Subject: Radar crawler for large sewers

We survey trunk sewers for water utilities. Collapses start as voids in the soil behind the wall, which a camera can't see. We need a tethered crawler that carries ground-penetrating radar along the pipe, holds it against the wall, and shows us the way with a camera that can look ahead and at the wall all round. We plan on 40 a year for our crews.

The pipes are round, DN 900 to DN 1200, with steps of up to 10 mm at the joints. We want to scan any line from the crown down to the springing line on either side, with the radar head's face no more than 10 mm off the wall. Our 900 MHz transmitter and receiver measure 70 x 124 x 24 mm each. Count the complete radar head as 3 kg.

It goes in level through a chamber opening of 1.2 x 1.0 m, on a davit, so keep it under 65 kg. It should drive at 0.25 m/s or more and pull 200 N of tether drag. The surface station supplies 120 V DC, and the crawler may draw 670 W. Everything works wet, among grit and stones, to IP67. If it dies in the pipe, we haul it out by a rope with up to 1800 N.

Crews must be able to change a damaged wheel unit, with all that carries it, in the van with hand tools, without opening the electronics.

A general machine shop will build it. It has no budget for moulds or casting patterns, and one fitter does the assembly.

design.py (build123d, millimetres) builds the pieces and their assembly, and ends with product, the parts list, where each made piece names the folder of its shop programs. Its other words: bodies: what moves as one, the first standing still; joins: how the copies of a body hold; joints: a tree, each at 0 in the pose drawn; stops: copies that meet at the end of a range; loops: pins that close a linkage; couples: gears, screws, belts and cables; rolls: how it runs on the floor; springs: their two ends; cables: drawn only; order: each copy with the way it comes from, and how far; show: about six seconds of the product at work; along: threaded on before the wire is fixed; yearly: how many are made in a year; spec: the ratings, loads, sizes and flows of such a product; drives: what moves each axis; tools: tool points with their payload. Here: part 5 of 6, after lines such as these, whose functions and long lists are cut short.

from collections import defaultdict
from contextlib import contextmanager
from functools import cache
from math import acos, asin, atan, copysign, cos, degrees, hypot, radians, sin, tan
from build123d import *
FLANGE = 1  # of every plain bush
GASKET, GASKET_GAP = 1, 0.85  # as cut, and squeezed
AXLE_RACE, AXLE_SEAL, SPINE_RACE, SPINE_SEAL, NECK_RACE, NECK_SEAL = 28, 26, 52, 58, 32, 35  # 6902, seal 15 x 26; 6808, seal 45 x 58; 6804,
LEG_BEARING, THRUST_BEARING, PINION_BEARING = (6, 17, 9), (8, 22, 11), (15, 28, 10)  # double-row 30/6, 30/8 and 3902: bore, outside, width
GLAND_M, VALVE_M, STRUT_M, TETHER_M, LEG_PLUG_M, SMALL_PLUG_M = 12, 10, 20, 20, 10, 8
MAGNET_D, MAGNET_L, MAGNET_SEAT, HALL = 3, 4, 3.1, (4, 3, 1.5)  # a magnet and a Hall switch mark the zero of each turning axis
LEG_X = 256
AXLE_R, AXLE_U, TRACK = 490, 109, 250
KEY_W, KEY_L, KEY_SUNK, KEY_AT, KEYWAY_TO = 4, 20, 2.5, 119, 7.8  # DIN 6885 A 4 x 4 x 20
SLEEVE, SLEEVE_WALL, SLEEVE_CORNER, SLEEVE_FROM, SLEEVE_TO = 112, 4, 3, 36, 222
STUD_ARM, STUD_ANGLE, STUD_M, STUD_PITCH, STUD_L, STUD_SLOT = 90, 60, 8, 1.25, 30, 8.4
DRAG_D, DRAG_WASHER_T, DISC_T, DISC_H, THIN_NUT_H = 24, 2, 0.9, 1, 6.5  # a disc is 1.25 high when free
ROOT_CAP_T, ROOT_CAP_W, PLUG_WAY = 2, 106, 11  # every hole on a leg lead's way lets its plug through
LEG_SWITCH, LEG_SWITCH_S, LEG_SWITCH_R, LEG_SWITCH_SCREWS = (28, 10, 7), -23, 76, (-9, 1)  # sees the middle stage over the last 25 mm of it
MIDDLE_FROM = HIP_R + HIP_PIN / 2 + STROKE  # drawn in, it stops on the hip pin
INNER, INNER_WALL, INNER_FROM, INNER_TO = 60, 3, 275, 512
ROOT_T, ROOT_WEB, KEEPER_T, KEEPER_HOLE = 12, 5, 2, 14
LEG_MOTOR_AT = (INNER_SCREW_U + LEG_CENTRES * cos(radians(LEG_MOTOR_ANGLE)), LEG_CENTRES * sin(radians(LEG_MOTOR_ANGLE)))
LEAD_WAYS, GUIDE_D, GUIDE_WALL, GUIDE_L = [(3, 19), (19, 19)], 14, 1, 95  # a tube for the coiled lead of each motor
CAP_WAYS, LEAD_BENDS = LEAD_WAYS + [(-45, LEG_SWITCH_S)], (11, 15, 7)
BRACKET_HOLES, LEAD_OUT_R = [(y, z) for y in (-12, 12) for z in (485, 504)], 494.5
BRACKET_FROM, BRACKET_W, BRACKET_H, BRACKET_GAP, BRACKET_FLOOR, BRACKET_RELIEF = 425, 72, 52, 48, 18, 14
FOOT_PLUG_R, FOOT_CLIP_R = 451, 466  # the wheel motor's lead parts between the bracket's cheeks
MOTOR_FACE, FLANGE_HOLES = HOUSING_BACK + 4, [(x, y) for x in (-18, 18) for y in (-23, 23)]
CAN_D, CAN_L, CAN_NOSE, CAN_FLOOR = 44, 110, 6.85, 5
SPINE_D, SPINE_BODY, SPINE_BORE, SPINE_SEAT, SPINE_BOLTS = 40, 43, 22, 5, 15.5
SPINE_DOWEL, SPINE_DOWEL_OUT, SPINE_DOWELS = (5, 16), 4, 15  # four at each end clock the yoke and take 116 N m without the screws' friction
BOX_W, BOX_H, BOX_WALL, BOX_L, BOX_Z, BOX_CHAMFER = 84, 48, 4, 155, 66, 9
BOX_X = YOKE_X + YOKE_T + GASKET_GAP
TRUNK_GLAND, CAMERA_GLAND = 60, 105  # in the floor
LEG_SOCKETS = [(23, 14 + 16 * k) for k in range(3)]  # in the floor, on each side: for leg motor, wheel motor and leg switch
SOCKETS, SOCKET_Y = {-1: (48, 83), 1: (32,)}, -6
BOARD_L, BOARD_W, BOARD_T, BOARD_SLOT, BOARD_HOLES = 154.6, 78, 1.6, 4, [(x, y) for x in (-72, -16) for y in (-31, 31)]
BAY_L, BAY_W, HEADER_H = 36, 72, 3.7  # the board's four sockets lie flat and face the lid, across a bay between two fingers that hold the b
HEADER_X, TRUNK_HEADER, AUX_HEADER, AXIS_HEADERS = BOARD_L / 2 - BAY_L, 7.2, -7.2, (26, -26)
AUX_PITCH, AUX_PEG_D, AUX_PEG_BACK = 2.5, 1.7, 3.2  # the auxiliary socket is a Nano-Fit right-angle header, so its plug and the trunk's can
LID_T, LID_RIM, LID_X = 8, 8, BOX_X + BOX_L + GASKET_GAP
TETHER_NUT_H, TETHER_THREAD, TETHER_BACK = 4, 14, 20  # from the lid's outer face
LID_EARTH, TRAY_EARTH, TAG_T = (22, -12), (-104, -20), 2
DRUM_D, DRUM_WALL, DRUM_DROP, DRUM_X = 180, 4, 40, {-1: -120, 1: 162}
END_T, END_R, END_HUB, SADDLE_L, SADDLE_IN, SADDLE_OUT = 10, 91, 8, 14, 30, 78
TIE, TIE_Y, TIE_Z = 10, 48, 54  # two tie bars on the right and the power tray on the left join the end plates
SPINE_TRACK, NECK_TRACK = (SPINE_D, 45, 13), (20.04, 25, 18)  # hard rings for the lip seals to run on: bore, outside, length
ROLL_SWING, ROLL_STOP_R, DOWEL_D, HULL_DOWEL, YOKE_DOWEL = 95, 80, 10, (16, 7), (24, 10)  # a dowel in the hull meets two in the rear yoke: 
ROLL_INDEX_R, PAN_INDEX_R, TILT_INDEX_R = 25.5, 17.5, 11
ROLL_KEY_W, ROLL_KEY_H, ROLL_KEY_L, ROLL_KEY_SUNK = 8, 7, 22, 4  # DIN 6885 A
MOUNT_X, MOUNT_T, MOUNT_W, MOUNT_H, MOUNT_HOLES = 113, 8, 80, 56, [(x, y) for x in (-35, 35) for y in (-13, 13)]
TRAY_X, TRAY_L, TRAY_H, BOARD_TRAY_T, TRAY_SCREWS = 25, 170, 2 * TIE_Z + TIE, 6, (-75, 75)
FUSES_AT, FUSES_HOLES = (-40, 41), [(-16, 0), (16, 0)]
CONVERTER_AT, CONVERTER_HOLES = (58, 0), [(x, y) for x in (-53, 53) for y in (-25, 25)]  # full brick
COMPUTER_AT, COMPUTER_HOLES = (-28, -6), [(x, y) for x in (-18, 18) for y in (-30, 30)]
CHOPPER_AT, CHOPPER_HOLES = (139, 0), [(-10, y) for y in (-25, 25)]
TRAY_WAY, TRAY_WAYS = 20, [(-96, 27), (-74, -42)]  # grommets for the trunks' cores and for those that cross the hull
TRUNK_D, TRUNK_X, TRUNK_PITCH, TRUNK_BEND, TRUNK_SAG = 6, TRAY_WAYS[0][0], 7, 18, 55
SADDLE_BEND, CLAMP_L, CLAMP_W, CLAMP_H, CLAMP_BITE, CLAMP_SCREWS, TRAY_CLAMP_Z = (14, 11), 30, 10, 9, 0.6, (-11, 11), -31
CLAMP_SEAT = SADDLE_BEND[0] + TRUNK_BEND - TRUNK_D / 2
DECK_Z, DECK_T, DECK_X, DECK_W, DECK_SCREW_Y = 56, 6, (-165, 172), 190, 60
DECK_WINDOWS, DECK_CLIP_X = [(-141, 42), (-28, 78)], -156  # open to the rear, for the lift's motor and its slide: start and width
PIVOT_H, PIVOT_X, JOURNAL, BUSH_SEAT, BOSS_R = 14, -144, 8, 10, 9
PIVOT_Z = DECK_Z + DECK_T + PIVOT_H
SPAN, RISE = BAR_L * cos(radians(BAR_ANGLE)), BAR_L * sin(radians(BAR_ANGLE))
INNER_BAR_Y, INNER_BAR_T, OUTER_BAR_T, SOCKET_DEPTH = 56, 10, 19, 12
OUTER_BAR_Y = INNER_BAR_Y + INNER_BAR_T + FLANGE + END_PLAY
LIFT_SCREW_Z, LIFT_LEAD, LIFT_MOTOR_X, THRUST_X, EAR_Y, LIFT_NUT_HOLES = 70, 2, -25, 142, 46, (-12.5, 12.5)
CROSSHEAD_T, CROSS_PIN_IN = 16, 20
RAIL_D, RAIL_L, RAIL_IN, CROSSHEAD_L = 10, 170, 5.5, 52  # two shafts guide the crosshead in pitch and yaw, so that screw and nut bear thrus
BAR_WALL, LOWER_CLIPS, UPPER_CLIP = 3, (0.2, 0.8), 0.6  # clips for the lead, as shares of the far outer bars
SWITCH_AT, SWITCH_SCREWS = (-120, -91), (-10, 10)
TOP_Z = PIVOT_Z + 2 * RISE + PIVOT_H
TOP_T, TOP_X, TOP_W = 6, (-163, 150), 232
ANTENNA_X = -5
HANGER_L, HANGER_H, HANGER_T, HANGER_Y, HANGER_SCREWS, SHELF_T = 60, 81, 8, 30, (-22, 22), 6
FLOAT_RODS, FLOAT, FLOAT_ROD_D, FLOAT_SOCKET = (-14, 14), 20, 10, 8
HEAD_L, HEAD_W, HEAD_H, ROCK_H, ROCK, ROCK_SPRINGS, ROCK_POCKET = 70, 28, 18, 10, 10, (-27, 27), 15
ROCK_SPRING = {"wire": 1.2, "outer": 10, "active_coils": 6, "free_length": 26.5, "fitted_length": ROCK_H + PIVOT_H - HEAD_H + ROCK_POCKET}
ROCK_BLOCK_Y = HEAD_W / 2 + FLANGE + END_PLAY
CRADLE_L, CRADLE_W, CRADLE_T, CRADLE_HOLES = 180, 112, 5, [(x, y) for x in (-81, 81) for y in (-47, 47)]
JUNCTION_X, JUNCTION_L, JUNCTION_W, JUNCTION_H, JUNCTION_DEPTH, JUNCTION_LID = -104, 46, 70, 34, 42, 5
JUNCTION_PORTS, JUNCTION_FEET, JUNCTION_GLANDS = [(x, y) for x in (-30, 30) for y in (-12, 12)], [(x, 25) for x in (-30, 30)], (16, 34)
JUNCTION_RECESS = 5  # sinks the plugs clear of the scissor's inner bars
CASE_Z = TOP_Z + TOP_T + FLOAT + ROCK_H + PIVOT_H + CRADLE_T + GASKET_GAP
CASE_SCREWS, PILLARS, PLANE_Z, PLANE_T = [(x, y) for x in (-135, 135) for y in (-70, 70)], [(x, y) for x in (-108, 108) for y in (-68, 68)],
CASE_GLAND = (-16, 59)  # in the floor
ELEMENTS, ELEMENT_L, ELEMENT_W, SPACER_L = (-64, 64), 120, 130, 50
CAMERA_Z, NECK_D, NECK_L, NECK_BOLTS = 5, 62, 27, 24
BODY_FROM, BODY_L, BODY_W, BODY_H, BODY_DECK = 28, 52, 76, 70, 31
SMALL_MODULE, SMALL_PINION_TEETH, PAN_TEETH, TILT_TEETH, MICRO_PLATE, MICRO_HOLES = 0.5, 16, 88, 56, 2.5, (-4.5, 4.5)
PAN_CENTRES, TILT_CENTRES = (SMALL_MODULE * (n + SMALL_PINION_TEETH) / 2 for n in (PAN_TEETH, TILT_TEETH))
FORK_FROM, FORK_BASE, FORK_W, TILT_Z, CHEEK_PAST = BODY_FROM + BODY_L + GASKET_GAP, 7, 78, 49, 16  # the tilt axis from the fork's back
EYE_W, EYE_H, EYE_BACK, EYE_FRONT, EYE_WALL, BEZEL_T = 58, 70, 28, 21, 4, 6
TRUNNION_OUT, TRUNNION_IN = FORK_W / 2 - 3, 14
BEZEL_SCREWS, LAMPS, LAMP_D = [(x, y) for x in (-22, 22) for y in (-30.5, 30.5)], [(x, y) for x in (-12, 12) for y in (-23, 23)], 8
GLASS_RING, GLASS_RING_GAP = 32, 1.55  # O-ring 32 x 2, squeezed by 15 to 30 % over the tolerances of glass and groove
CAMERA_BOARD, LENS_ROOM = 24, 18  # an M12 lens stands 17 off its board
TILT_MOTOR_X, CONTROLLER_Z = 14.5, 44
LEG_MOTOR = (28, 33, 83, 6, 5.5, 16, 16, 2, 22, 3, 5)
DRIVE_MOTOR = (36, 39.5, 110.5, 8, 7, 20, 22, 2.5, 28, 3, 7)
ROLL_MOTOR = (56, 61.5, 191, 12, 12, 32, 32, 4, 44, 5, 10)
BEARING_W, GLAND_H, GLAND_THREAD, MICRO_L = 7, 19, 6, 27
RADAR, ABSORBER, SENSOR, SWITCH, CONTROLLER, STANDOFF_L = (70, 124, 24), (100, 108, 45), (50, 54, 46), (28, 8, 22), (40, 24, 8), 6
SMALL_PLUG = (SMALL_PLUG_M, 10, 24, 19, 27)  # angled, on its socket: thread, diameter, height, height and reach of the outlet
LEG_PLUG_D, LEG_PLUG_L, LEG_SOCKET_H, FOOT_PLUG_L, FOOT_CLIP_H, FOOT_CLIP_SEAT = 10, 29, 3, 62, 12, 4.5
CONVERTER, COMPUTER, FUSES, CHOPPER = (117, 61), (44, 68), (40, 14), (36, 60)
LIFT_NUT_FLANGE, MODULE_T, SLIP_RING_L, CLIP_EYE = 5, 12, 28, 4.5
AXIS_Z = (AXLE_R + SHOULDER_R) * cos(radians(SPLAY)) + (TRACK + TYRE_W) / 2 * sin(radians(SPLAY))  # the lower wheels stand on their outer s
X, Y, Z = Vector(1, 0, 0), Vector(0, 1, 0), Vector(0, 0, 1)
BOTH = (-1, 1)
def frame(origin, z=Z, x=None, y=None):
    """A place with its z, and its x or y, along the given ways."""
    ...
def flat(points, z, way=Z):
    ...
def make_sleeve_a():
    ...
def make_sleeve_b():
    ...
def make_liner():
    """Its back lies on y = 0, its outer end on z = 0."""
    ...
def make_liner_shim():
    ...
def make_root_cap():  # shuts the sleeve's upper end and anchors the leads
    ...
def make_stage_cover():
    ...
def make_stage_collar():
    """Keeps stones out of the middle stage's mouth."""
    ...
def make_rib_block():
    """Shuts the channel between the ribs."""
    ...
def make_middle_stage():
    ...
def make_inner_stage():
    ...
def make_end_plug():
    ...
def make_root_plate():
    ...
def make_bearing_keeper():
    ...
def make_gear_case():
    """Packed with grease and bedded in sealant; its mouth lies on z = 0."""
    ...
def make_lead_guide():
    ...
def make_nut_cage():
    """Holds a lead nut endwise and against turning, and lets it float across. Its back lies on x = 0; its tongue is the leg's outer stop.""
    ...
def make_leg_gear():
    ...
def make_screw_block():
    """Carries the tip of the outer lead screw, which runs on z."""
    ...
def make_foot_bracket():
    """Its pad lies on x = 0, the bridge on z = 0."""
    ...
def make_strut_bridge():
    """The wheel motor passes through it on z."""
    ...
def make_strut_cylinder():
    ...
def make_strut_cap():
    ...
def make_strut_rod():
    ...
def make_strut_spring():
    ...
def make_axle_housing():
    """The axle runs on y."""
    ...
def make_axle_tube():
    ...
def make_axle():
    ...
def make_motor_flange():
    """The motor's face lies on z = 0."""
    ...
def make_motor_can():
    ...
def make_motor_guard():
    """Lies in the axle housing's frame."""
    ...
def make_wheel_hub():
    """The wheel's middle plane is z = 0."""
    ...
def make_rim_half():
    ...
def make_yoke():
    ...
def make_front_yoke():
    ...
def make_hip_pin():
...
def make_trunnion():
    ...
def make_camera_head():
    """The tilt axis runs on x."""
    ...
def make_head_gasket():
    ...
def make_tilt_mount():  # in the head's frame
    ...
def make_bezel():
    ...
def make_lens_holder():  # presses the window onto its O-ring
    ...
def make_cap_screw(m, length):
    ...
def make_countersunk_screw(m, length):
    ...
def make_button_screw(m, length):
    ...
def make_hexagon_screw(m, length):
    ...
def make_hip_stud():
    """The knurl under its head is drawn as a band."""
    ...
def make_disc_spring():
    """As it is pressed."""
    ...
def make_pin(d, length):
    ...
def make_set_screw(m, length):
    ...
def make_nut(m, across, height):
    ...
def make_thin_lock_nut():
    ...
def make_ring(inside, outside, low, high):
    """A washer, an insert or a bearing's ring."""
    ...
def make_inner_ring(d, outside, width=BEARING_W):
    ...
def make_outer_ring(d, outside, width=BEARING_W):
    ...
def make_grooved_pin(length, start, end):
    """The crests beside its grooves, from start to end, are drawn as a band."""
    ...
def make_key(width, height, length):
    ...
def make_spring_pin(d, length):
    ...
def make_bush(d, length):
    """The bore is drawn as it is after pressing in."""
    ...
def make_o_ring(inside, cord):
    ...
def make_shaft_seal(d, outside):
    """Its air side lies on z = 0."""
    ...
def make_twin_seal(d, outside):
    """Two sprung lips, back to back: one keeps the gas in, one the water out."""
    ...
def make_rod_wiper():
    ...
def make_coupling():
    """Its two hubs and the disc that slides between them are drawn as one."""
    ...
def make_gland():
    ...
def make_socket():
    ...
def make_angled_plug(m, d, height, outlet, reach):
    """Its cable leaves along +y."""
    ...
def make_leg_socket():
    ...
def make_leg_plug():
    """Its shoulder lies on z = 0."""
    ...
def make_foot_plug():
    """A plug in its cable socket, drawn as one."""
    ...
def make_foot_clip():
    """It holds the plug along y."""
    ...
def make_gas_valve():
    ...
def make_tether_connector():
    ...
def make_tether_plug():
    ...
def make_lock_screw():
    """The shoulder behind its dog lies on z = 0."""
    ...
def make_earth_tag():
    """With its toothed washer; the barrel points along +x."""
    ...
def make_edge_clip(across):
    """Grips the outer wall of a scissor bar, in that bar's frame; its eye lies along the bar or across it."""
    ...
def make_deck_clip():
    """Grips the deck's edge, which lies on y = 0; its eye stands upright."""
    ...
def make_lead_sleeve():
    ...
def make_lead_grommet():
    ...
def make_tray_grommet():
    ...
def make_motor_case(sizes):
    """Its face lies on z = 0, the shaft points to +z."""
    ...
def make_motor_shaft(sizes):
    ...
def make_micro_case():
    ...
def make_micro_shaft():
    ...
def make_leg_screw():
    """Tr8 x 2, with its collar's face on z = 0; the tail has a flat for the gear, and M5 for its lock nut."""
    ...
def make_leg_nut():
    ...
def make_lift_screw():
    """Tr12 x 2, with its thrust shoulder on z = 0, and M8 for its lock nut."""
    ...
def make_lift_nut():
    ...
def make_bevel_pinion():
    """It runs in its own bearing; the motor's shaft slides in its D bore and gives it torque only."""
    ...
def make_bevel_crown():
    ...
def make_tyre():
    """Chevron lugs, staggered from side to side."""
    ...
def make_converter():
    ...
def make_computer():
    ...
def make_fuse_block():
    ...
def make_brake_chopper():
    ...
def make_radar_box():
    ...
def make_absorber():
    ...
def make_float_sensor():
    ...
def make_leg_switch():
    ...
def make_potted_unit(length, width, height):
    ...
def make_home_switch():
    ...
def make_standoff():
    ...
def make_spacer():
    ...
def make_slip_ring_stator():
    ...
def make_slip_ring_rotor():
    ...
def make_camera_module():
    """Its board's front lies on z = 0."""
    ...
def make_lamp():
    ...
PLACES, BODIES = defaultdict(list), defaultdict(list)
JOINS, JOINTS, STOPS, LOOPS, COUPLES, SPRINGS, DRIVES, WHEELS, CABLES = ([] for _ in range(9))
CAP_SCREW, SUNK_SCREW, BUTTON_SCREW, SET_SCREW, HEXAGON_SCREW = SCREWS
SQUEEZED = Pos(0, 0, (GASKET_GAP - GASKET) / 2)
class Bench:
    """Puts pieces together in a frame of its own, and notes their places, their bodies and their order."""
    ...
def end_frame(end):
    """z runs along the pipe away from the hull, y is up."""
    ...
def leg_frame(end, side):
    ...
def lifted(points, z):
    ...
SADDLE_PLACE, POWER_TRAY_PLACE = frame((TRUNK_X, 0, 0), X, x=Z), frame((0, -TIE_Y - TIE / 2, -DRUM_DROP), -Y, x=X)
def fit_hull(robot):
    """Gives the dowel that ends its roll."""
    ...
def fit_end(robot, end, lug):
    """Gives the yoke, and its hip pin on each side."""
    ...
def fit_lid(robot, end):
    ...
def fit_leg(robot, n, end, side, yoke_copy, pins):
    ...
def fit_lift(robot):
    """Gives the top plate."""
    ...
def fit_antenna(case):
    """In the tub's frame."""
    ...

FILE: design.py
def fit_antenna_mount(robot, top_plate):
    head_z = TOP_Z + TOP_T + FLOAT
    bench = robot.at(Pos(ANTENNA_X, 0, head_z), "float")
    head = bench.put("Float head")
    bench.screws(SUNK_SCREW, 5, 20, lifted([(x, 0) for x in FLOAT_RODS], HEAD_H))
    bench.put("Rocker pin", frame((0, -25, ROCK_H), Y), travel=45, join=(head, "press"))
    rocker = bench.at(body="antenna")
    for side in BOTH:
        with rocker.group(f"rocker block {side + 3 >> 1}", Y * side, 20, frame((0, side * (ROCK_BLOCK_Y + INNER_BAR_T), ROCK_H), Y * -side, y=-Z)) as block:
            block.bushes(8, 10, [Pos(0, 0, INNER_BAR_T)], block.put("Pivot block"))
    for x in ROCK_SPRINGS:
        bench.spring("Rocker spring", Pos(x, 0, HEAD_H - ROCK_POCKET), ROCK_SPRING, "float", "antenna", travel=25)
    cradle = rocker.put("Cradle", Pos(0, 0, ROCK_H + PIVOT_H))
    rocker.screws(SUNK_SCREW, 4, 10, lifted(rocker_points(), ROCK_H + PIVOT_H + CRADLE_T))
    rocker.put("Antenna pad", Pos(0, 0, ROCK_H + PIVOT_H + CRADLE_T) * SQUEEZED)
    with rocker.group("antenna", Z, 30, Pos(0, 0, CASE_Z - head_z)) as case:
        fit_antenna(case)
    rocker.screws(SUNK_SCREW, 5, 12, flat(CRADLE_HOLES, ROCK_H + PIVOT_H, -Z))
    bench.joint("rocker", "hinge", "float", (0, 0, ROCK_H), Y, moves="antenna", range=[-ROCK, ROCK])
    STOPS.extend([{"joint": "float", "at": -FLOAT, "between": [head, top_plate]}] + [{"joint": "rocker", "at": way * ROCK, "between": [cradle, head]} for way in BOTH])


ROBOT = Bench(Location((0, 0, AXIS_Z), (0, 0, 90)), "chassis")  # on the bench, x runs along the pipe to the rear and y to the right

LEGS = [(1, -1, -1), (2, -1, 1), (3, 1, -1), (4, 1, 1)]  # number, end, side
ROLL_LUG = fit_hull(ROBOT)
YOKES = {end: fit_end(ROBOT, end, ROLL_LUG) for end in BOTH}
TOP_PLATE = fit_lift(ROBOT)
fit_antenna_mount(ROBOT, TOP_PLATE)
for number, end, side in LEGS:
    fit_leg(ROBOT, number, end, side, *YOKES[end])
for end in BOTH:
    fit_lid(ROBOT, end)


# ================================================================ Cables
LIGHT_SHEATH, EARTH, POWER, DATA = "#b4b6b8 rubber", "#8fb62c rubber", "red rubber", "blue rubber"


def cable(d, *stretches, finish="black rubber"):
    """Each stretch: a bench, and the points (place, way) that move with its body."""
    CABLES.append({"d": d, "finish": finish, "through": [bench.via(p, Vector(way).normalized()) for bench, *points in stretches for p, way in points]})


def pair(d, step, *stretches):
    """A red core and its black return, a step apart."""
    for side, finish in zip(BOTH, (POWER, "black rubber")):
        cable(d, *[(bench, *[(Vector(p) + Vector(step) * side / 2, way) for p, way in points]) for bench, *points in stretches], finish=finish)


def backward(points):
    return [(p, -Vector(way)) for p, way in points[::-1]]


def to_hull_header(y, height=0):
    """Round the end of the tray at a height over the socket, and across the board's bay into it."""
    level = TIE_Y - TIE / 2 + STANDOFF_L + BOARD_T + HEADER_H
    return [((TRAY_X - TRAY_L / 2, level + height, y - DRUM_DROP), X), ((TRAY_X - HEADER_X, level + height / 4, y - DRUM_DROP), X)]


def to_box_header(y):
    """Along the floor of a top box and round in the board's bay, where a hand reaches the plug."""
    mouth, level, turn = BOX_L / 2 + HEADER_X, BOARD_SLOT - HEADER_H, 8
    return [((-y, level - 2 * turn, mouth + 10), Z), ((-y, level - turn, mouth + 10 + turn), Y), ((-y, level, mouth + 10), -Z), ((-y, level, mouth), -Z)]


def lay_trunk(end):
    """From a top box through the spine, over the saddle, and in a hanging loop from clamp to clamp."""
    x, z, (u, v), saddle = end * (BOX_X + TRUNK_GLAND), end * TRUNK_PITCH / 2, SADDLE_BEND, ROBOT.at(SADDLE_PLACE)
    down, up = -(CLAMP_W + SPINE_BODY + TRUNK_D) / 2, TIE_Y - (TIE + TRUNK_D) / 2
    into_spine = [((x, 0, BOX_Z - BOX_H / 2 + GLAND_THREAD), -Z), ((x, 0, BOX_Z - BOX_H / 2 - GLAND_H), -Z), ((x - end * 23, 0, 0), X * -end), ((TRUNK_X + end * 60, 0, 0), X * -end)]
    over_saddle = [((u - TRUNK_BEND, v - TRUNK_BEND, z + end * TRUNK_BEND), Z * -end), ((u - TRUNK_BEND, v, z), Y), ((u, v + TRUNK_BEND, z), X), ((u + TRUNK_BEND, v, z), -Y),
                   ((u + TRUNK_BEND, -CLAMP_W / 2, z), -Y), ((CLAMP_SEAT - SPINE_BODY / 2, down, z), -X)]
    loop = [((-TRUNK_SAG, down, z), -X), ((-TRUNK_SAG - (up - down) / 2, (up + down) / 2, z), Y), ((-TRUNK_SAG, up, z), X), ((TRAY_CLAMP_Z + CLAMP_W / 2, up, z), X)]
    cable(TRUNK_D, (ROBOT, *into_spine), (saddle, *over_saddle), (saddle.at(body="hull"), *loop))


def lay_leg_leads(n, end, side):
    """Each lead has its own plug, and hangs in a loose loop between that and its grommet for the hip's swing.

    The motors' are spiral cords, stretched from the root cap through their guide tubes; they are drawn straight.
    """
    way_down, mouth, cap = INNER / 2 + BRACKET_FLOOR + FOOT_CLIP_H, AXLE_R - MOTOR_FACE - 8 - CAN_L - GLAND_H, SLEEVE_FROM - ROOT_CAP_T - 2
    sleeve, middle, inner, foot = (ROBOT.at(leg_frame(end, side), f"{body} {n}") for body in ("sleeve", "middle stage", "inner stage", "foot"))
    low, (leg_way, wheel_way, switch_way), guide_end = end * side, CAP_WAYS, MIDDLE_FROM + GUIDE_L

    def hip_loop(k):
        (y, x), (u, s), bend = LEG_SOCKETS[k], CAP_WAYS[k], LEAD_BENDS[k]
        start, r = BOX_X + x - LEG_X, cap - bend
        way = copysign(1, u - start)
        to_upper_grommet = [(((start + u) / 2, low * 12, r), X * way), ((u - way * 2, s + low * bend, r), (way / 3, -low, 0))]
        loop = to_upper_grommet if s * low < 0 else [((u - way * bend, s, r), X * way)]
        return (ROBOT, ((end * (BOX_X + x), side * y, BOX_Z - BOX_H / 2 - LEG_SOCKET_H - LEG_PLUG_L), -Z)), (sleeve, *loop, ((u, s, cap), Z), ((u, s, SLEEVE_FROM + 2), Z))

    guided = lambda way: (middle, ((*way, MIDDLE_FROM), Z), ((*way, guide_end), Z))
    over = Vector(LEG_MOTOR_AT) - Vector(leg_way)
    cable(3, *hip_loop(0), guided(leg_way), (middle, (Vector(*leg_way, guide_end + over.length / 2) + over / 2, over), ((*LEG_MOTOR_AT, MIDDLE_FROM + ROOT_WEB + LEG_MOTOR[2]), -Z)), finish=LIGHT_SHEATH)
    cable(3, *hip_loop(1), guided(wheel_way), (inner, ((*wheel_way, BRACKET_FROM), Z), ((2, 0, LEAD_OUT_R - 12), Z), ((14, 0, LEAD_OUT_R), X), ((way_down - 11, 0, LEAD_OUT_R), X),
                                                       ((way_down, 0, FOOT_PLUG_R + FOOT_PLUG_L / 2), -Z)), finish=LIGHT_SHEATH)
    cable(3, (inner, ((way_down, 0, FOOT_PLUG_R - FOOT_PLUG_L / 2), -Z)),
          (foot, ((AXLE_U - 36, 0, mouth), -Z), ((AXLE_U - 18, 0, mouth - 18), X), ((AXLE_U, 0, mouth), Z), ((AXLE_U, 0, AXLE_R - MOTOR_FACE - DRIVE_MOTOR[2]), Z)), finish=LIGHT_SHEATH)
    cable(2, *hip_loop(2), (sleeve, ((SLEEVE_WALL + (LEG_SWITCH[2] - SLEEVE) / 2, switch_way[1], LEG_SWITCH_R - LEG_SWITCH[0] / 2), Z)), finish=LIGHT_SHEATH)


def lay_box_wires(end):
    box, floor, back = ROBOT.at(end_frame(end) * Pos(0, BOX_Z, BOX_X)), GLAND_THREAD - BOX_H / 2, BOX_L + GASKET_GAP + LID_T - TETHER_BACK
    rising = lambda x, z, aside=0: [((x, floor, z), Y), ((x + aside, floor + 8, z + 9), (aside, 0, 9))]
    for y in AXIS_HEADERS:
        for k, (x, z) in enumerate(LEG_SOCKETS):
            cable(2, (box, *rising(copysign(x, -y), z, copysign(1.5, -y) * (not k)), *to_box_header(y + copysign(2.5, y) * (1 - k))))
    cable(2.5, (box, *rising(0, TRUNK_GLAND, -4), *to_box_header(TRUNK_HEADER)))
    for z in SOCKETS[end]:
        cable(2, (box, ((-end * (BOX_W / 2 - GLAND_THREAD), SOCKET_Y, z), X * end), ((-end * 28, SOCKET_Y - 2, z + 4), (end, 0, 1)), ((12, -13, BOX_L - 45), Z), *to_box_header(AUX_HEADER - AUX_PITCH)))
    if end < 0:
        cable(2, (box, ((0, floor, CAMERA_GLAND), Y), ((3, floor + 6, CAMERA_GLAND + 7), (0.3, 0, 1)), *to_box_header(AUX_HEADER)))
        cable(2, (box, *rising(0, TRUNK_GLAND), ((0, floor + 8, CAMERA_GLAND - 9), Z), ((0, floor, CAMERA_GLAND), -Y)), finish=DATA)  # the video goes past the board
    else:  # and so do the tether's 120 V, data and earth
        for x, d, finish in ((-1.5, 2.5, POWER), (1.5, 2, DATA)):
            cable(d, (box, *rising(0, TRUNK_GLAND, x), ((x, floor + 8, back - 22), Z), ((x, -2, back), Z)), finish=finish)
        tag = ((LID_EARTH[0] - 10, LID_EARTH[1], BOX_L + GASKET_GAP - TAG_T), (0.5, 0, 1))
        cable(2, (box, ((4.5, -3, back), -Z), ((8, -11, back - 4), (0.3, -1, 0.4)), tag), finish=EARTH)
        cable(2, (box, *rising(0, TRUNK_GLAND, 3), ((3, -17, back - 22), Z), tag), finish=EARTH)


def on_unit(at, size, way, along, height=6):
    """Into that side of a unit on the power tray which looks the given way."""
    return Vector(*at, height) + Vector(way.X * size[0], way.Y * size[1]) / 2 + Vector(abs(way.Y), abs(way.X)) * along, -way


def out_of_tray(k, x, y):
    """Where a strand leaves a grommet on the units' side."""
    return (TRAY_WAYS[k][0] + x, TRAY_WAYS[k][1] + y, -3), Z


def lay_tray_wires():
    """The trunks' sheaths end behind the clamp; the data pairs that run together are drawn as one strand."""
    tray, (fuse_x, fuse_y), (x, _) = ROBOT.at(POWER_TRAY_PLACE, "hull"), FUSES_AT, CONVERTER_AT
    from_trunk = lambda end, *at: [((TRUNK_X + end * TRUNK_PITCH / 2, TRAY_CLAMP_Z + DRUM_DROP + CLAMP_W / 2, -TIE - TRUNK_D / 2 - 0.5), Y), out_of_tray(0, *at)]
    pair(1.4, (1, 1, -1), (tray, *from_trunk(1, 5, 2), ((-80, 29, 7), X), ((fuse_x - 20, 31, 10), X), ((fuse_x + 20, 31, 10), X), ((x - 50, 40, 9), X), on_unit(CONVERTER_AT, CONVERTER, Y, -41, 9)))  # 120 V
    cable(2, (tray, *from_trunk(1, 0, -1), ((TRUNK_X - 1, 14, 6), (-0.3, -1, 0)), ((TRAY_EARTH[0], TRAY_EARTH[1] + 12, 1.5), -Y)), finish=EARTH)
    for end in BOTH:  # each box's feed; the video and CAN from the front, the tether's data and CAN from the rear
        pair(1.8, (1.3, 1.3, -1.3), (tray, *from_trunk(end, 2 * end - 1, 4.5), ((TRUNK_X + 10 + 3 * end, 35 - end, 8 - end), (1, 0.4, 0)), on_unit(FUSES_AT, FUSES, -X, 2 - 2 * end, 7)))
        cable(2, (tray, *from_trunk(end, 3 * end, -0.5), ((TRUNK_X + 7 + 4 * end, 18, 7 - 2 * end), (1, -1, 0)), on_unit(COMPUTER_AT, COMPUTER, -X, 10 + 4 * end, 9)), finish=DATA)
    pair(3, Z * 3, (tray, *backward([((x + 28, fuse_y + 3, 5), X), on_unit(CONVERTER_AT, CONVERTER, Y, 41, 5)]), on_unit(FUSES_AT, FUSES, X, 3, 5)))
    pair(2, Z * 2, (tray, *backward([((x + 60, -48, 6), -X), on_unit(CONVERTER_AT, CONVERTER, -Y, 41)]), on_unit(CHOPPER_AT, CHOPPER, -Y, 0)))
    pair(1.4, Z * 1.4, (tray, *backward([on_unit(FUSES_AT, FUSES, X, -3, 4)]), on_unit(COMPUTER_AT, COMPUTER, Y, 18, 4)))


def lay_hull_leads():
    hull, motor_end, (lift_axis, roll_axis) = ROBOT.at(body="hull"), MOUNT_X - ROLL_MOTOR[2], AXIS_HEADERS
    tray, plug, cap = hull.at(POWER_TRAY_PLACE), JUNCTION_W / 2 - JUNCTION_RECESS + SMALL_PLUG[3], (ROLL_MOTOR[0] - 3) / 2
    plugs = [hull.at(end_frame(-1) * Pos(0, 0, -DRUM_X[-1]) * place) for place in hull_plugs()]
    to_socket = lambda k: (plugs[k], ((0, 0, -END_T), Z), ((0, 0, -GLAND_THREAD), Z))
    from_plug = lambda k: (plugs[k], ((0, SMALL_PLUG[4], SMALL_PLUG[3]), Y))
    deck_clip = lambda side: ((DECK_CLIP_X, side * (DECK_W / 2 + CLIP_EYE), DECK_Z + DECK_T / 2), Z)
    under_motor = lambda x, y: [*backward([out_of_tray(1, x, y)]), ((TRAY_WAYS[1][0] + x, TRAY_WAYS[1][1] + y - 6, -60), -Z)]
    pair(1.8, (1.6, -1.3, -1.3), (tray, *backward([((-71, -29, 6), Y), ((-71, 26, 4), Y), on_unit(FUSES_AT, FUSES, -X, -4, 3)]), *under_motor(3, 3)), (hull, ((-78, 40, -68), (0, 0.5, 1)), ((-76, 50, -46), (0.1, 0.3, 1)), *to_hull_header(TRUNK_HEADER)))
    cable(2, (tray, *backward([((-74, -30, 9), (0.4, 1, 0)), on_unit(COMPUTER_AT, COMPUTER, -X, -6, 10)]), *under_motor(-3, 3)), (hull, ((-81, 40, -68), (0, 0.5, 1)), ((-80, 51, -46), (0.1, 0.4, 1)), *to_hull_header(TRUNK_HEADER + 3, 4)), finish=DATA)
    cable(3, (tray, *backward([((-63, -42, 7.5), (1, 0.4, 0)), on_unit(COMPUTER_AT, COMPUTER, -X, -32)]), *under_motor(1, -4)), (hull, ((-85, 42, -76), (-0.3, 0.6, 1)), ((-92, 48, -54), (-0.5, 0, 1))), to_socket(1), finish=DATA)
    cable(3, (hull, ((motor_end + 4, cap - 1, -60), Y), ((motor_end + 4, 36, -60), Y), *to_hull_header(roll_axis)))
    cable(2, (hull, ((motor_end + 10, cap, -50), Y), ((motor_end + 10, 45, -49), Y), *to_hull_header(AUX_HEADER)))
    index = MOUNT_X + MOUNT_T + 1
    cable(1.5, (hull, ((index, HALL[0] / 2, -ROLL_INDEX_R), Y), ((index + 1, 20, -22), (0, 1, 0.4)), ((index - 8, 28, -19), -X), ((-54, 32, -52), -X), ((-66, 43, -56), (0, 1, -0.3)), *to_hull_header(roll_axis + 6)))
    cable(3, (hull, *backward(to_hull_header(lift_axis - 3))), to_socket(0))
    cable(2, (hull, *backward(to_hull_header(lift_axis + 3)), ((-92, 56, -22), (-1, 0, -0.8)), ((-110, 34, -38), (0, -1, -0.4)), ((-111, -13, -48), -Y)), to_socket(2))
    cable(5, from_plug(0), (hull, ((-173, 36, 51), Z), ((-157, 38, 67.5), X), ((-143, 36, 65.5), (1, -0.3, 0)), ((LIFT_MOTOR_X - DRIVE_MOTOR[2] + 8, 16, 68), -Y)), finish=LIGHT_SHEATH)
    cable(3, from_plug(2), (hull, deck_clip(-1), ((SWITCH_AT[0] - SWITCH[0] / 2, SWITCH_AT[1], PIVOT_Z), X)), finish=LIGHT_SHEATH)
    outside, slope = OUTER_BAR_Y + OUTER_BAR_T + CLIP_EYE, Vector(SPAN, 0, RISE)
    on_bar = lambda x, z: (PIVOT_X + x * SPAN, outside, PIVOT_Z + z * RISE)
    top, inside = ROBOT.at(body="lift top"), TOP_Z - HANGER_H + JUNCTION_H / 2
    plug_z, wall_y = inside + SMALL_PLUG[4], JUNCTION_W / 2 - JUNCTION_RECESS - GLAND_THREAD
    first, second = (JUNCTION_X + z for z in JUNCTION_GLANDS)
    cable(5, from_plug(1), (hull, deck_clip(1)),
          (ROBOT.at(body="lower outer bars"), *[(on_bar(share, share), slope) for share in LOWER_CLIPS]), (ROBOT.at(body="upper outer bars"), (on_bar(UPPER_CLIP, 1 + UPPER_CLIP), (-RISE, 0, SPAN))),
          (top, ((first, outside, TOP_Z - 22), Z), ((first, (outside + plug) / 2, TOP_Z), -Y), ((first, plug, TOP_Z - 22), -Z), ((first, plug, plug_z), -Z)), finish=LIGHT_SHEATH)
    cable(4, (top, ((first, -plug, plug_z), Z), ((first, -SENSOR[1] / 2, plug_z + 19), Y)), finish=LIGHT_SHEATH)
    cable(3, (top, ((first, wall_y, inside), -Y), ((first, -wall_y, inside), -Y)))
    cable(3, (top, ((first - 1, wall_y, inside + 2), -Y), (((first + second) / 2, wall_y - 11, inside + 2), X), ((second + 1, wall_y, inside), Y)))
    case = ROBOT.at(Pos(ANTENNA_X, 0, CASE_Z), "antenna")
    radar_z = PLANE_Z - RADAR[2] / 2
    cable(5, (top, ((second, plug, plug_z), Z), ((second + 14, plug + 4, TOP_Z), (0.7, 0.2, 0.7))),
          (case, ((*CASE_GLAND, -GLAND_H), Z), ((*CASE_GLAND, GLAND_THREAD), Z), ((CASE_GLAND[0] + 18, CASE_GLAND[1] - 4, radar_z), (1, -0.2, 0)), ((ELEMENTS[1] - RADAR[0] / 2, 50, radar_z), X)), finish=LIGHT_SHEATH)
    cable(4, (case, ((ELEMENTS[0] + RADAR[0] / 2, 0, radar_z), X), ((ELEMENTS[1] - RADAR[0] / 2, 0, radar_z), X)))
    for x in ELEMENTS:
        cable(3, (case, ((x, 0, PLANE_Z), Z), ((x, 0, PLANE_Z + PLANE_T + SPACER_L), Z)), finish="copper")


def lay_camera_leads():
    x, lid = -BOX_X - CAMERA_GLAND, ROBOT.at(end_frame(-1) * Pos(0, CAMERA_Z, LID_X + LID_T))
    body, head = lid.at(body="camera body"), lid.at(Pos(0, 0, FORK_FROM + TILT_Z), "camera head")
    controller = lambda y: ((4 + (CONTROLLER[2] - BODY_W) / 2, y, CONTROLLER_Z + CONTROLLER[1] / 2), Z)
    module = EYE_FRONT + GASKET_GAP - LENS_ROOM - BOARD_T - 2
    cable(5, (ROBOT, ((x, 0, BOX_Z - BOX_H / 2 + GLAND_THREAD), -Z), ((x, 0, CAMERA_Z + 18), -Z), ((x - 18, 0, CAMERA_Z), -X)), (lid, ((0, 0, 69 - SLIP_RING_L), Z)), finish=LIGHT_SHEATH)
    cable(2, (body, *backward([controller(8), ((-20, 5, 73), (1, -0.3, 0)), ((-3, 0, 74), X)])))
    cable(1, (body, controller(4), ((-PAN_INDEX_R - HALL[0] / 2, 0, BODY_FROM + BODY_DECK + MICRO_PLATE + 1), X)))
    for side in BOTH:
        cable(1.5, (body, controller(side * 17), ((-20, side * 18, 73), X), ((18, side * 20, 73), X), ((27, side * 21, 64), -Z), ((27, side * 19, 44), -Z), ((PAN_CENTRES, side * 6, 36), Y * -side)))
    for side, y in [(side, y) for side in BOTH for y in (-0.7, 0.7)]:
        start = [controller(y - 8), ((-20, y - 8, 74), X), ((28, y, 74), X)] if side > 0 else [controller(y)]
        lead = [((side * 33, y, FORK_FROM), Z), ((side * 33.5, y, FORK_FROM + 12), Z), ((side * 38, y, FORK_FROM + 30), Z),
                ((side * 38.2, y, FORK_FROM + TILT_Z - 4), Z), ((side * 34.2, y, FORK_FROM + TILT_Z), X * -side), ((side * TRUNNION_IN, y, FORK_FROM + TILT_Z), X * -side)]
        ends = [((4, 3 * y, module), -X)] if side > 0 else [((-8, 2 * y, -6), -Z), ((-8, 4 * y, 5 - TILT_CENTRES), -Z)]
        cable(1.2, (body, *start, *lead), (head, *ends))
    cable(1, (head, ((0, 5, module - 1.5), -Z), ((12, 11, -8), X), ((TILT_MOTOR_X + MICRO_PLATE + 1, 8, -10), (0.1, -1, -0.6)), ((TILT_MOTOR_X + MICRO_PLATE + 1, HALL[0] / 2, -TILT_INDEX_R - HALL[1] / 2), -Y)))
    for x, y in LAMPS:
        cable(1, (head, ((x / 6, copysign(6, y), module), (0, y, 0)), ((x / 3, y * 0.7, module + 2), (x / 2, y, 15)), ((x, y, EYE_FRONT + GASKET_GAP - 3), Z)), finish=POWER)


for end in BOTH:
    lay_trunk(end)
    lay_box_wires(end)
for leg in LEGS:
    lay_leg_leads(*leg)
lay_tray_wires()
lay_hull_leads()
lay_camera_leads()


if __name__ == "__main__":
    assembly = Compound(children=[
        *[place * make_spine() for place in PLACES["Spine"]],  # Spine
        *[place * make_roll_gear() for place in PLACES["Roll gear"]],  # Roll gear
        *[place * make_roll_mount() for place in PLACES["Roll mount"]],  # Roll mount
        *[place * make_roll_pinion() for place in PLACES["Roll pinion"]],  # Roll pinion
        *[place * make_hull_rear() for place in PLACES["Hull rear"]],  # Hull rear
        *[place * make_power_tray() for place in PLACES["Power tray"]],  # Power tray
        *[place * make_tie_bar() for place in PLACES["Tie bar"]],  # Tie bar
        *[place * make_board_tray() for place in PLACES["Board tray"]],  # Board tray
        *[place * make_driver_board() for place in PLACES["Driver board"]],  # Driver board
        *[place * make_drum() for place in PLACES["Drum"]],  # Drum
        *[place * make_hull_front() for place in PLACES["Hull front"]],  # Hull front
        *[place * make_yoke() for place in PLACES["Yoke"]],  # Yoke
        *[place * make_hip_pin() for place in PLACES["Hip pin"]],  # Hip pin
        *[place * make_box_gasket() for place in PLACES["Box gasket"]],  # Box gasket
        *[place * make_front_box() for place in PLACES["Front box"]],  # Front box
        *[place * make_rear_box() for place in PLACES["Rear box"]],  # Rear box
        *[place * make_inner_bar() for place in PLACES["Inner bar"]],  # Inner bar
        *[place * make_cross_rod() for place in PLACES["Cross rod"]],  # Cross rod
        *[place * make_crosshead() for place in PLACES["Crosshead"]],  # Crosshead
        *[place * make_cross_brace() for place in PLACES["Cross brace"]],  # Cross brace
        *[place * make_centre_pin() for place in PLACES["Centre pin"]],  # Centre pin
        *[place * make_outer_bar() for place in PLACES["Outer bar"]],  # Outer bar
        *[place * make_pivot_block() for place in PLACES["Pivot block"]],  # Pivot block
        *[place * make_track() for place in PLACES["Track"]],  # Track
        *[place * make_track_cover() for place in PLACES["Track cover"]],  # Track cover
        *[place * make_roller() for place in PLACES["Roller"]],  # Roller
        *[place * make_top_block() for place in PLACES["Top block"]],  # Top block
        *[place * make_deck() for place in PLACES["Deck"]],  # Deck
        *[place * make_lift_motor_bracket() for place in PLACES["Lift motor bracket"]],  # Lift motor bracket
        *[place * make_thrust_block() for place in PLACES["Thrust block"]],  # Thrust block
        *[place * make_hull_skirt() for place in PLACES["Hull skirt"]],  # Hull skirt
        *[place * make_top_plate() for place in PLACES["Top plate"]],  # Top plate
        *[place * make_hanger() for place in PLACES["Hanger"]],  # Hanger
        *[place * make_float_rod() for place in PLACES["Float rod"]],  # Float rod
        *[place * make_float_spring() for place in PLACES["Float spring"]],  # Float spring
        *[place * make_shelf() for place in PLACES["Shelf"]],  # Shelf
        *[place * make_junction_box() for place in PLACES["Junction box"]],  # Junction box
        *[place * make_junction_gasket() for place in PLACES["Junction gasket"]],  # Junction gasket
        *[place * make_junction_lid() for place in PLACES["Junction lid"]],  # Junction lid
        *[place * make_float_head() for place in PLACES["Float head"]],  # Float head
        *[place * make_rocker_spring() for place in PLACES["Rocker spring"]],  # Rocker spring
        *[place * make_cradle() for place in PLACES["Cradle"]],  # Cradle
        *[place * make_antenna_tub() for place in PLACES["Antenna tub"]],  # Antenna tub
        *[place * make_ground_plane() for place in PLACES["Ground plane"]],  # Ground plane
        *[place * make_element_board() for place in PLACES["Element board"]],  # Element board
        *[place * make_antenna_gasket() for place in PLACES["Antenna gasket"]],  # Antenna gasket
        *[place * make_antenna_cover() for place in PLACES["Antenna cover"]],  # Antenna cover
        *[place * make_antenna_skid() for place in PLACES["Antenna skid"]],  # Antenna skid
        *[place * make_root_plate() for place in PLACES["Root plate"]],  # Root plate
        *[place * make_leg_gear() for place in PLACES["Leg gear"]],  # Leg gear
        *[place * make_inner_stage() for place in PLACES["Inner stage"]],  # Inner stage
        *[place * make_middle_stage() for place in PLACES["Middle stage"]],  # Middle stage
        *[place * make_liner() for place in PLACES["Liner"]],  # Liner
        *[place * make_screw_block() for place in PLACES["Screw block"]],  # Screw block
        *[place * make_sleeve_a() for place in PLACES["Sleeve A"]],  # Sleeve A
        *[place * make_end_plug() for place in PLACES["End plug"]],  # End plug
        *[place * make_foot_bracket() for place in PLACES["Foot bracket"]],  # Foot bracket
        *[place * make_axle_housing() for place in PLACES["Axle housing"]],  # Axle housing
        *[place * make_axle() for place in PLACES["Axle"]],  # Axle
        *[place * make_axle_tube() for place in PLACES["Axle tube"]],  # Axle tube
        *[place * make_motor_flange() for place in PLACES["Motor flange"]],  # Motor flange
        *[place * make_motor_can() for place in PLACES["Motor can"]],  # Motor can
        *[place * make_motor_guard() for place in PLACES["Motor guard"]],  # Motor guard
        *[place * make_strut_bridge() for place in PLACES["Strut bridge"]],  # Strut bridge
        *[place * make_strut_cylinder() for place in PLACES["Strut cylinder"]],  # Strut cylinder
        *[place * make_strut_rod() for place in PLACES["Strut rod"]],  # Strut rod
        *[place * make_strut_spring() for place in PLACES["Strut spring"]],  # Strut spring
        *[place * make_strut_cap() for place in PLACES["Strut cap"]],  # Strut cap
        *[place * make_hip_washer() for place in PLACES["Hip washer"]],  # Hip washer
        *[place * make_wheel_hub() for place in PLACES["Wheel hub"]],  # Wheel hub
        *[place * make_rim_half() for place in PLACES["Rim half"]],  # Rim half
        *[place * make_sleeve_b() for place in PLACES["Sleeve B"]],  # Sleeve B
        *[place * make_front_lid() for place in PLACES["Front lid"]],  # Front lid
        *[place * make_camera_neck() for place in PLACES["Camera neck"]],  # Camera neck
        *[place * make_camera_body() for place in PLACES["Camera body"]],  # Camera body
        *[place * make_pan_plate() for place in PLACES["Pan plate"]],  # Pan plate
        *[place * make_camera_pinion() for place in PLACES["Camera pinion"]],  # Camera pinion
        *[place * make_pan_gear() for place in PLACES["Pan gear"]],  # Pan gear
        *[place * make_body_gasket() for place in PLACES["Body gasket"]],  # Body gasket
        *[place * make_camera_fork() for place in PLACES["Camera fork"]],  # Camera fork
        *[place * make_camera_head() for place in PLACES["Camera head"]],  # Camera head
        *[place * make_tilt_mount() for place in PLACES["Tilt mount"]],  # Tilt mount
        *[place * make_tilt_gear() for place in PLACES["Tilt gear"]],  # Tilt gear
        *[place * make_trunnion() for place in PLACES["Trunnion"]],  # Trunnion
        *[place * make_cheek_gasket() for place in PLACES["Cheek gasket"]],  # Cheek gasket
        *[place * make_cheek_cover() for place in PLACES["Cheek cover"]],  # Cheek cover
        *[place * make_head_gasket() for place in PLACES["Head gasket"]],  # Head gasket
        *[place * make_bezel() for place in PLACES["Bezel"]],  # Bezel
        *[place * make_trunk_saddle() for place in PLACES["Trunk saddle"]],  # Trunk saddle
        *[place * make_trunk_clamp() for place in PLACES["Trunk clamp"]],  # Trunk clamp
        *[place * make_stage_collar() for place in PLACES["Stage collar"]],  # Stage collar
        *[place * make_rib_block() for place in PLACES["Rib block"]],  # Rib block
        *[place * make_lens_holder() for place in PLACES["Lens holder"]],  # Lens holder
        *[place * make_rear_lid() for place in PLACES["Rear lid"]],  # Rear lid
        *[place * make_tow_bail() for place in PLACES["Tow bail"]],  # Tow bail
        *[place * make_front_yoke() for place in PLACES["Front yoke"]],  # Front yoke
        *[place * make_spine_ring() for place in PLACES["Spine ring"]],  # Spine ring
        *[place * make_neck_ring() for place in PLACES["Neck ring"]],  # Neck ring
        *[place * make_thrust_keeper() for place in PLACES["Thrust keeper"]],  # Thrust keeper
        *[place * make_float_vane() for place in PLACES["Float vane"]],  # Float vane
        *[place * make_antenna_pad() for place in PLACES["Antenna pad"]],  # Antenna pad
        *[place * make_element_shield() for place in PLACES["Element shield"]],  # Element shield
        *[place * make_bearing_keeper() for place in PLACES["Bearing keeper"]],  # Bearing keeper
        *[place * make_gear_case() for place in PLACES["Gear case"]],  # Gear case
        *[place * make_lead_guide() for place in PLACES["Lead guide"]],  # Lead guide
        *[place * make_nut_cage() for place in PLACES["Nut cage"]],  # Nut cage

        *[place * make_liner_shim() for place in PLACES["Liner shim"]],  # Liner shim
        *[place * make_stage_cover() for place in PLACES["Stage cover"]],  # Stage cover
        *[place * make_root_cap() for place in PLACES["Root cap"]],  # Root cap
        *[place * make_absorber() for place in PLACES["Absorber"]],  # Absorber
        *[place * make_angled_plug(*SMALL_PLUG) for place in PLACES["Angled plug"]],  # Angled plug
        *[place * make_inner_ring(15, 28) for place in PLACES["Axle bearing inner ring"]],  # Axle bearing inner ring
        *[place * make_outer_ring(15, 28) for place in PLACES["Axle bearing outer ring"]],  # Axle bearing outer ring
        *[place * make_shaft_seal(15, 26) for place in PLACES["Axle seal"]],  # Axle seal
        *[place * make_bevel_crown() for place in PLACES["Bevel crown"]],  # Bevel crown
        *[place * make_bevel_pinion() for place in PLACES["Bevel pinion"]],  # Bevel pinion
        *[place * make_bush(8, 5.5) for place in PLACES["Bush 8x5.5"]],  # Bush 8x5.5
        *[place * make_bush(8, 10) for place in PLACES["Bush 8x10"]],  # Bush 8x10
        *[place * make_bush(10, 7) for place in PLACES["Bush 10x7"]],  # Bush 10x7
        *[place * make_bush(12, 12) for place in PLACES["Bush 12x12"]],  # Bush 12x12
        *[place * make_bush(12, 17) for place in PLACES["Bush 12x17"]],  # Bush 12x17
        *[place * make_bush(18, 6) for place in PLACES["Bush 18x6"]],  # Bush 18x6
        *[place * make_button_screw(3, 4) for place in PLACES["Button screw M3x4"]],  # Button screw M3x4
        *[place * make_button_screw(3, 6) for place in PLACES["Button screw M3x6"]],  # Button screw M3x6
        *[place * make_button_screw(3, 8) for place in PLACES["Button screw M3x8"]],  # Button screw M3x8
        *[place * make_potted_unit(*CONTROLLER) for place in PLACES["Camera controller"]],  # Camera controller
        *[place * make_camera_module() for place in PLACES["Camera module"]],  # Camera module
        *[place * make_micro_case() for place in PLACES["Camera motor"]],  # Camera motor
        *[place * make_micro_shaft() for place in PLACES["Camera motor shaft"]],  # Camera motor shaft
        *[place * make_cap_screw(1.6, 4) for place in PLACES["Cap screw M1.6x4"]],  # Cap screw M1.6x4
        *[place * make_cap_screw(2, 6) for place in PLACES["Cap screw M2x6"]],  # Cap screw M2x6
        *[place * make_cap_screw(2, 8) for place in PLACES["Cap screw M2x8"]],  # Cap screw M2x8
        *[place * make_cap_screw(3, 6) for place in PLACES["Cap screw M3x6"]],  # Cap screw M3x6
        *[place * make_cap_screw(3, 8) for place in PLACES["Cap screw M3x8"]],  # Cap screw M3x8
        *[place * make_cap_screw(3, 10) for place in PLACES["Cap screw M3x10"]],  # Cap screw M3x10
        *[place * make_cap_screw(3, 25) for place in PLACES["Cap screw M3x25"]],  # Cap screw M3x25
        *[place * make_cap_screw(4, 6) for place in PLACES["Cap screw M4x6"]],  # Cap screw M4x6
        *[place * make_cap_screw(4, 12) for place in PLACES["Cap screw M4x12"]],  # Cap screw M4x12
        *[place * make_cap_screw(4, 16) for place in PLACES["Cap screw M4x16"]],  # Cap screw M4x16
        *[place * make_cap_screw(5, 16) for place in PLACES["Cap screw M5x16"]],  # Cap screw M5x16
        *[place * make_cap_screw(5, 25) for place in PLACES["Cap screw M5x25"]],  # Cap screw M5x25
        *[place * make_cap_screw(6, 30) for place in PLACES["Cap screw M6x30"]],  # Cap screw M6x30
        *[place * make_computer() for place in PLACES["Computer"]],  # Computer
        *[place * make_converter() for place in PLACES["Converter"]],  # Converter
        *[place * make_countersunk_screw(3, 8) for place in PLACES["Countersunk screw M3x8"]],  # Countersunk screw M3x8
        *[place * make_countersunk_screw(3, 10) for place in PLACES["Countersunk screw M3x10"]],  # Countersunk screw M3x10
        *[place * make_countersunk_screw(3, 12) for place in PLACES["Countersunk screw M3x12"]],  # Countersunk screw M3x12
        *[place * make_countersunk_screw(3, 14) for place in PLACES["Countersunk screw M3x14"]],  # Countersunk screw M3x14
        *[place * make_countersunk_screw(3, 16) for place in PLACES["Countersunk screw M3x16"]],  # Countersunk screw M3x16
        *[place * make_countersunk_screw(4, 10) for place in PLACES["Countersunk screw M4x10"]],  # Countersunk screw M4x10
        *[place * make_countersunk_screw(4, 12) for place in PLACES["Countersunk screw M4x12"]],  # Countersunk screw M4x12
        *[place * make_countersunk_screw(4, 16) for place in PLACES["Countersunk screw M4x16"]],  # Countersunk screw M4x16
        *[place * make_countersunk_screw(4, 20) for place in PLACES["Countersunk screw M4x20"]],  # Countersunk screw M4x20
        *[place * make_countersunk_screw(5, 12) for place in PLACES["Countersunk screw M5x12"]],  # Countersunk screw M5x12
        *[place * make_countersunk_screw(5, 16) for place in PLACES["Countersunk screw M5x16"]],  # Countersunk screw M5x16
        *[place * make_countersunk_screw(5, 20) for place in PLACES["Countersunk screw M5x20"]],  # Countersunk screw M5x20
        *[place * make_countersunk_screw(6, 16) for place in PLACES["Countersunk screw M6x16"]],  # Countersunk screw M6x16
        *[place * make_coupling() for place in PLACES["Coupling"]],  # Coupling
        *[place * make_edge_clip(True) for place in PLACES["Cross clip"]],  # Cross clip
        *[place * make_grooved_pin(40, 1, CROSS_PIN_IN) for place in PLACES["Crosshead pin"]],  # Crosshead pin
        *[place * make_disc_spring() for place in PLACES["Disc spring"]],  # Disc spring
        *[place * make_pin(DOWEL_D, HULL_DOWEL[0]) for place in PLACES["Dowel 10x16"]],  # Dowel 10x16
        *[place * make_pin(DOWEL_D, YOKE_DOWEL[0]) for place in PLACES["Dowel 10x24"]],  # Dowel 10x24
        *[place * make_ring(STUD_SLOT, DRAG_D, 0, DRAG_WASHER_T) for place in PLACES["Drag washer"]],  # Drag washer
        *[place * make_earth_tag() for place in PLACES["Earth tag"]],  # Earth tag
        *[place * make_edge_clip(False) for place in PLACES["Edge clip"]],  # Edge clip
        *[place * make_float_sensor() for place in PLACES["Float sensor"]],  # Float sensor
        *[place * make_ring(STUD_SLOT, DRAG_D, 0, FLANGE) for place in PLACES["Friction washer"]],  # Friction washer
        *[place * make_fuse_block() for place in PLACES["Fuse block"]],  # Fuse block
        *[place * make_gas_valve() for place in PLACES["Gas valve"]],  # Gas valve
        *[place * make_gland() for place in PLACES["Gland"]],  # Gland
        *[place * make_nut(12, 15, 2.8) for place in PLACES["Gland nut"]],  # Gland nut
        *[place * make_hexagon_screw(5, 12) for place in PLACES["Hexagon screw M5x12"]],  # Hexagon screw M5x12
        *[place * make_hip_stud() for place in PLACES["Hip stud"]],  # Hip stud
        *[place * make_home_switch() for place in PLACES["Home switch"]],  # Home switch
        *[place * make_potted_unit(*HALL) for place in PLACES["Index switch"]],  # Index switch
        *[place * make_ring(3, 4, -4, 0) for place in PLACES["Insert M3"]],  # Insert M3
        *[place * make_ring(4, 5, -6, 0) for place in PLACES["Insert M4"]],  # Insert M4
        *[place * make_ring(5, 6, -8, 0) for place in PLACES["Insert M5"]],  # Insert M5
        *[place * make_lamp() for place in PLACES["Lamp"]],  # Lamp
        *[place * make_lead_grommet() for place in PLACES["Lead grommet"]],  # Lead grommet
        *[place * make_lead_sleeve() for place in PLACES["Lead sleeve"]],  # Lead sleeve
        *[place * make_inner_ring(*LEG_BEARING) for place in PLACES["Leg bearing inner ring"]],  # Leg bearing inner ring
        *[place * make_outer_ring(*LEG_BEARING) for place in PLACES["Leg bearing outer ring"]],  # Leg bearing outer ring
        *[place * make_motor_case(LEG_MOTOR) for place in PLACES["Leg motor"]],  # Leg motor
        *[place * make_motor_shaft(LEG_MOTOR) for place in PLACES["Leg motor shaft"]],  # Leg motor shaft
        *[place * make_leg_nut() for place in PLACES["Leg nut"]],  # Leg nut
        *[place * make_leg_socket() for place in PLACES["Leg socket"]],  # Leg socket
        *[place * make_leg_plug() for place in PLACES["Leg plug"]],  # Leg plug
        *[place * make_foot_plug() for place in PLACES["Foot plug"]],  # Foot plug
        *[place * make_foot_clip() for place in PLACES["Foot clip"]],  # Foot clip
        *[place * make_deck_clip() for place in PLACES["Deck clip"]],  # Deck clip
        *[place * make_tray_grommet() for place in PLACES["Tray grommet"]],  # Tray grommet
        *[place * make_brake_chopper() for place in PLACES["Brake chopper"]],  # Brake chopper
        *[place * make_pin(RAIL_D, RAIL_L) for place in PLACES["Guide shaft"]],  # Guide shaft
        *[place * make_pin(*SPINE_DOWEL) for place in PLACES["Dowel 5x16"]],  # Dowel 5x16
        *[place * make_cap_screw(3, 20) for place in PLACES["Cap screw M3x20"]],  # Cap screw M3x20
        *[place * make_countersunk_screw(3, 25) for place in PLACES["Countersunk screw M3x25"]],  # Countersunk screw M3x25
        *[place * make_leg_screw() for place in PLACES["Leg screw"]],  # Leg screw
        *[place * make_leg_switch() for place in PLACES["Leg switch"]],  # Leg switch
        *[place * make_motor_case(DRIVE_MOTOR) for place in PLACES["Lift motor"]],  # Lift motor
        *[place * make_motor_shaft(DRIVE_MOTOR) for place in PLACES["Lift motor shaft"]],  # Lift motor shaft
        *[place * make_lift_nut() for place in PLACES["Lift nut"]],  # Lift nut
        *[place * make_lift_screw() for place in PLACES["Lift screw"]],  # Lift screw
        *[place * make_nut(5, 8, 6.2) for place in PLACES["Lock nut M5"]],  # Lock nut M5
        *[place * make_thin_lock_nut() for place in PLACES["Lock nut M8"]],  # Lock nut M8
        *[place * make_lock_screw() for place in PLACES["Lock screw"]],  # Lock screw
        *[place * make_pin(MAGNET_D, MAGNET_L) for place in PLACES["Magnet"]],  # Magnet
        *[place * make_inner_ring(20, 32) for place in PLACES["Neck bearing inner ring"]],  # Neck bearing inner ring
        *[place * make_outer_ring(20, 32) for place in PLACES["Neck bearing outer ring"]],  # Neck bearing outer ring
        *[place * make_shaft_seal(NECK_TRACK[1], NECK_SEAL) for place in PLACES["Neck seal"]],  # Neck seal
        *[place * make_nut(10, 16, 8.4) for place in PLACES["Nut M10"]],  # Nut M10
        *[place * make_o_ring(3, 1) for place in PLACES["O-ring 3x1"]],  # O-ring 3x1
        *[place * make_o_ring(5, 1) for place in PLACES["O-ring 5x1"]],  # O-ring 5x1
        *[place * make_o_ring(6, 1) for place in PLACES["O-ring 6x1"]],  # O-ring 6x1
        *[place * make_o_ring(30, 2) for place in PLACES["O-ring 30x2"]],  # O-ring 30x2
        *[place * make_o_ring(46, 1.5) for place in PLACES["O-ring 46x1.5"]],  # O-ring 46x1.5
        *[place * make_o_ring(GLASS_RING, 2) for place in PLACES["O-ring 32x2"]],  # O-ring 32x2
        *[place * make_o_ring(35.5, 1.5) for place in PLACES["O-ring 35.5x1.5"]],  # O-ring 35.5x1.5
        *[place * make_o_ring(37.5, 1.5) for place in PLACES["O-ring 37.5x1.5"]],  # O-ring 37.5x1.5
        *[place * make_o_ring(38, 1.5) for place in PLACES["O-ring 38x1.5"]],  # O-ring 38x1.5
        *[place * make_o_ring(174, 2) for place in PLACES["O-ring 174x2"]],  # O-ring 174x2
        *[place * make_inner_ring(*PINION_BEARING) for place in PLACES["Pinion bearing inner ring"]],  # Pinion bearing inner ring
        *[place * make_outer_ring(*PINION_BEARING) for place in PLACES["Pinion bearing outer ring"]],  # Pinion bearing outer ring
        *[place * make_radar_box() for place in PLACES["Receiver"]],  # Receiver
        *[place * make_grooved_pin(50, 17, 33) for place in PLACES["Rocker pin"]],  # Rocker pin
        *[place * make_rod_wiper() for place in PLACES["Rod wiper"]],  # Rod wiper
        *[place * make_key(ROLL_KEY_W, ROLL_KEY_H, ROLL_KEY_L) for place in PLACES["Roll key"]],  # Roll key
        *[place * make_motor_case(ROLL_MOTOR) for place in PLACES["Roll motor"]],  # Roll motor
        *[place * make_motor_shaft(ROLL_MOTOR) for place in PLACES["Roll motor shaft"]],  # Roll motor shaft
        *[place * make_socket() for place in PLACES["Service socket"]],  # Service socket
        *[place * make_set_screw(3, 4) for place in PLACES["Set screw M3x4"]],  # Set screw M3x4
        *[place * make_set_screw(4, 6) for place in PLACES["Set screw M4x6"]],  # Set screw M4x6
        *[place * make_set_screw(5, 6) for place in PLACES["Set screw M5x6"]],  # Set screw M5x6
        *[place * make_slip_ring_stator() for place in PLACES["Slip ring"]],  # Slip ring
        *[place * make_slip_ring_rotor() for place in PLACES["Slip ring rotor"]],  # Slip ring rotor
        *[place * make_spacer() for place in PLACES["Spacer"]],  # Spacer
        *[place * make_inner_ring(SPINE_D, 52) for place in PLACES["Spine bearing inner ring"]],  # Spine bearing inner ring
        *[place * make_outer_ring(SPINE_D, 52) for place in PLACES["Spine bearing outer ring"]],  # Spine bearing outer ring
        *[place * make_twin_seal(SPINE_TRACK[1], SPINE_SEAL) for place in PLACES["Spine seal"]],  # Spine seal
        *[place * make_spring_pin(4, 18) for place in PLACES["Spring pin 4x18"]],  # Spring pin 4x18
        *[place * make_spring_pin(4, 24) for place in PLACES["Spring pin 4x24"]],  # Spring pin 4x24
        *[place * make_standoff() for place in PLACES["Standoff"]],  # Standoff
        *[place * make_tether_connector() for place in PLACES["Tether connector"]],  # Tether connector
        *[place * make_nut(TETHER_M, 24, TETHER_NUT_H) for place in PLACES["Tether nut"]],  # Tether nut
        *[place * make_tether_plug() for place in PLACES["Tether plug"]],  # Tether plug
        *[place * make_inner_ring(*THRUST_BEARING) for place in PLACES["Thrust bearing inner ring"]],  # Thrust bearing inner ring
        *[place * make_outer_ring(*THRUST_BEARING) for place in PLACES["Thrust bearing outer ring"]],  # Thrust bearing outer ring
        *[place * make_radar_box() for place in PLACES["Transmitter"]],  # Transmitter
        *[place * make_tyre() for place in PLACES["Tyre"]],  # Tyre
        *[place * make_key(KEY_W, KEY_W, KEY_L) for place in PLACES["Wheel key"]],  # Wheel key
        *[place * make_motor_case(DRIVE_MOTOR) for place in PLACES["Wheel motor"]],  # Wheel motor
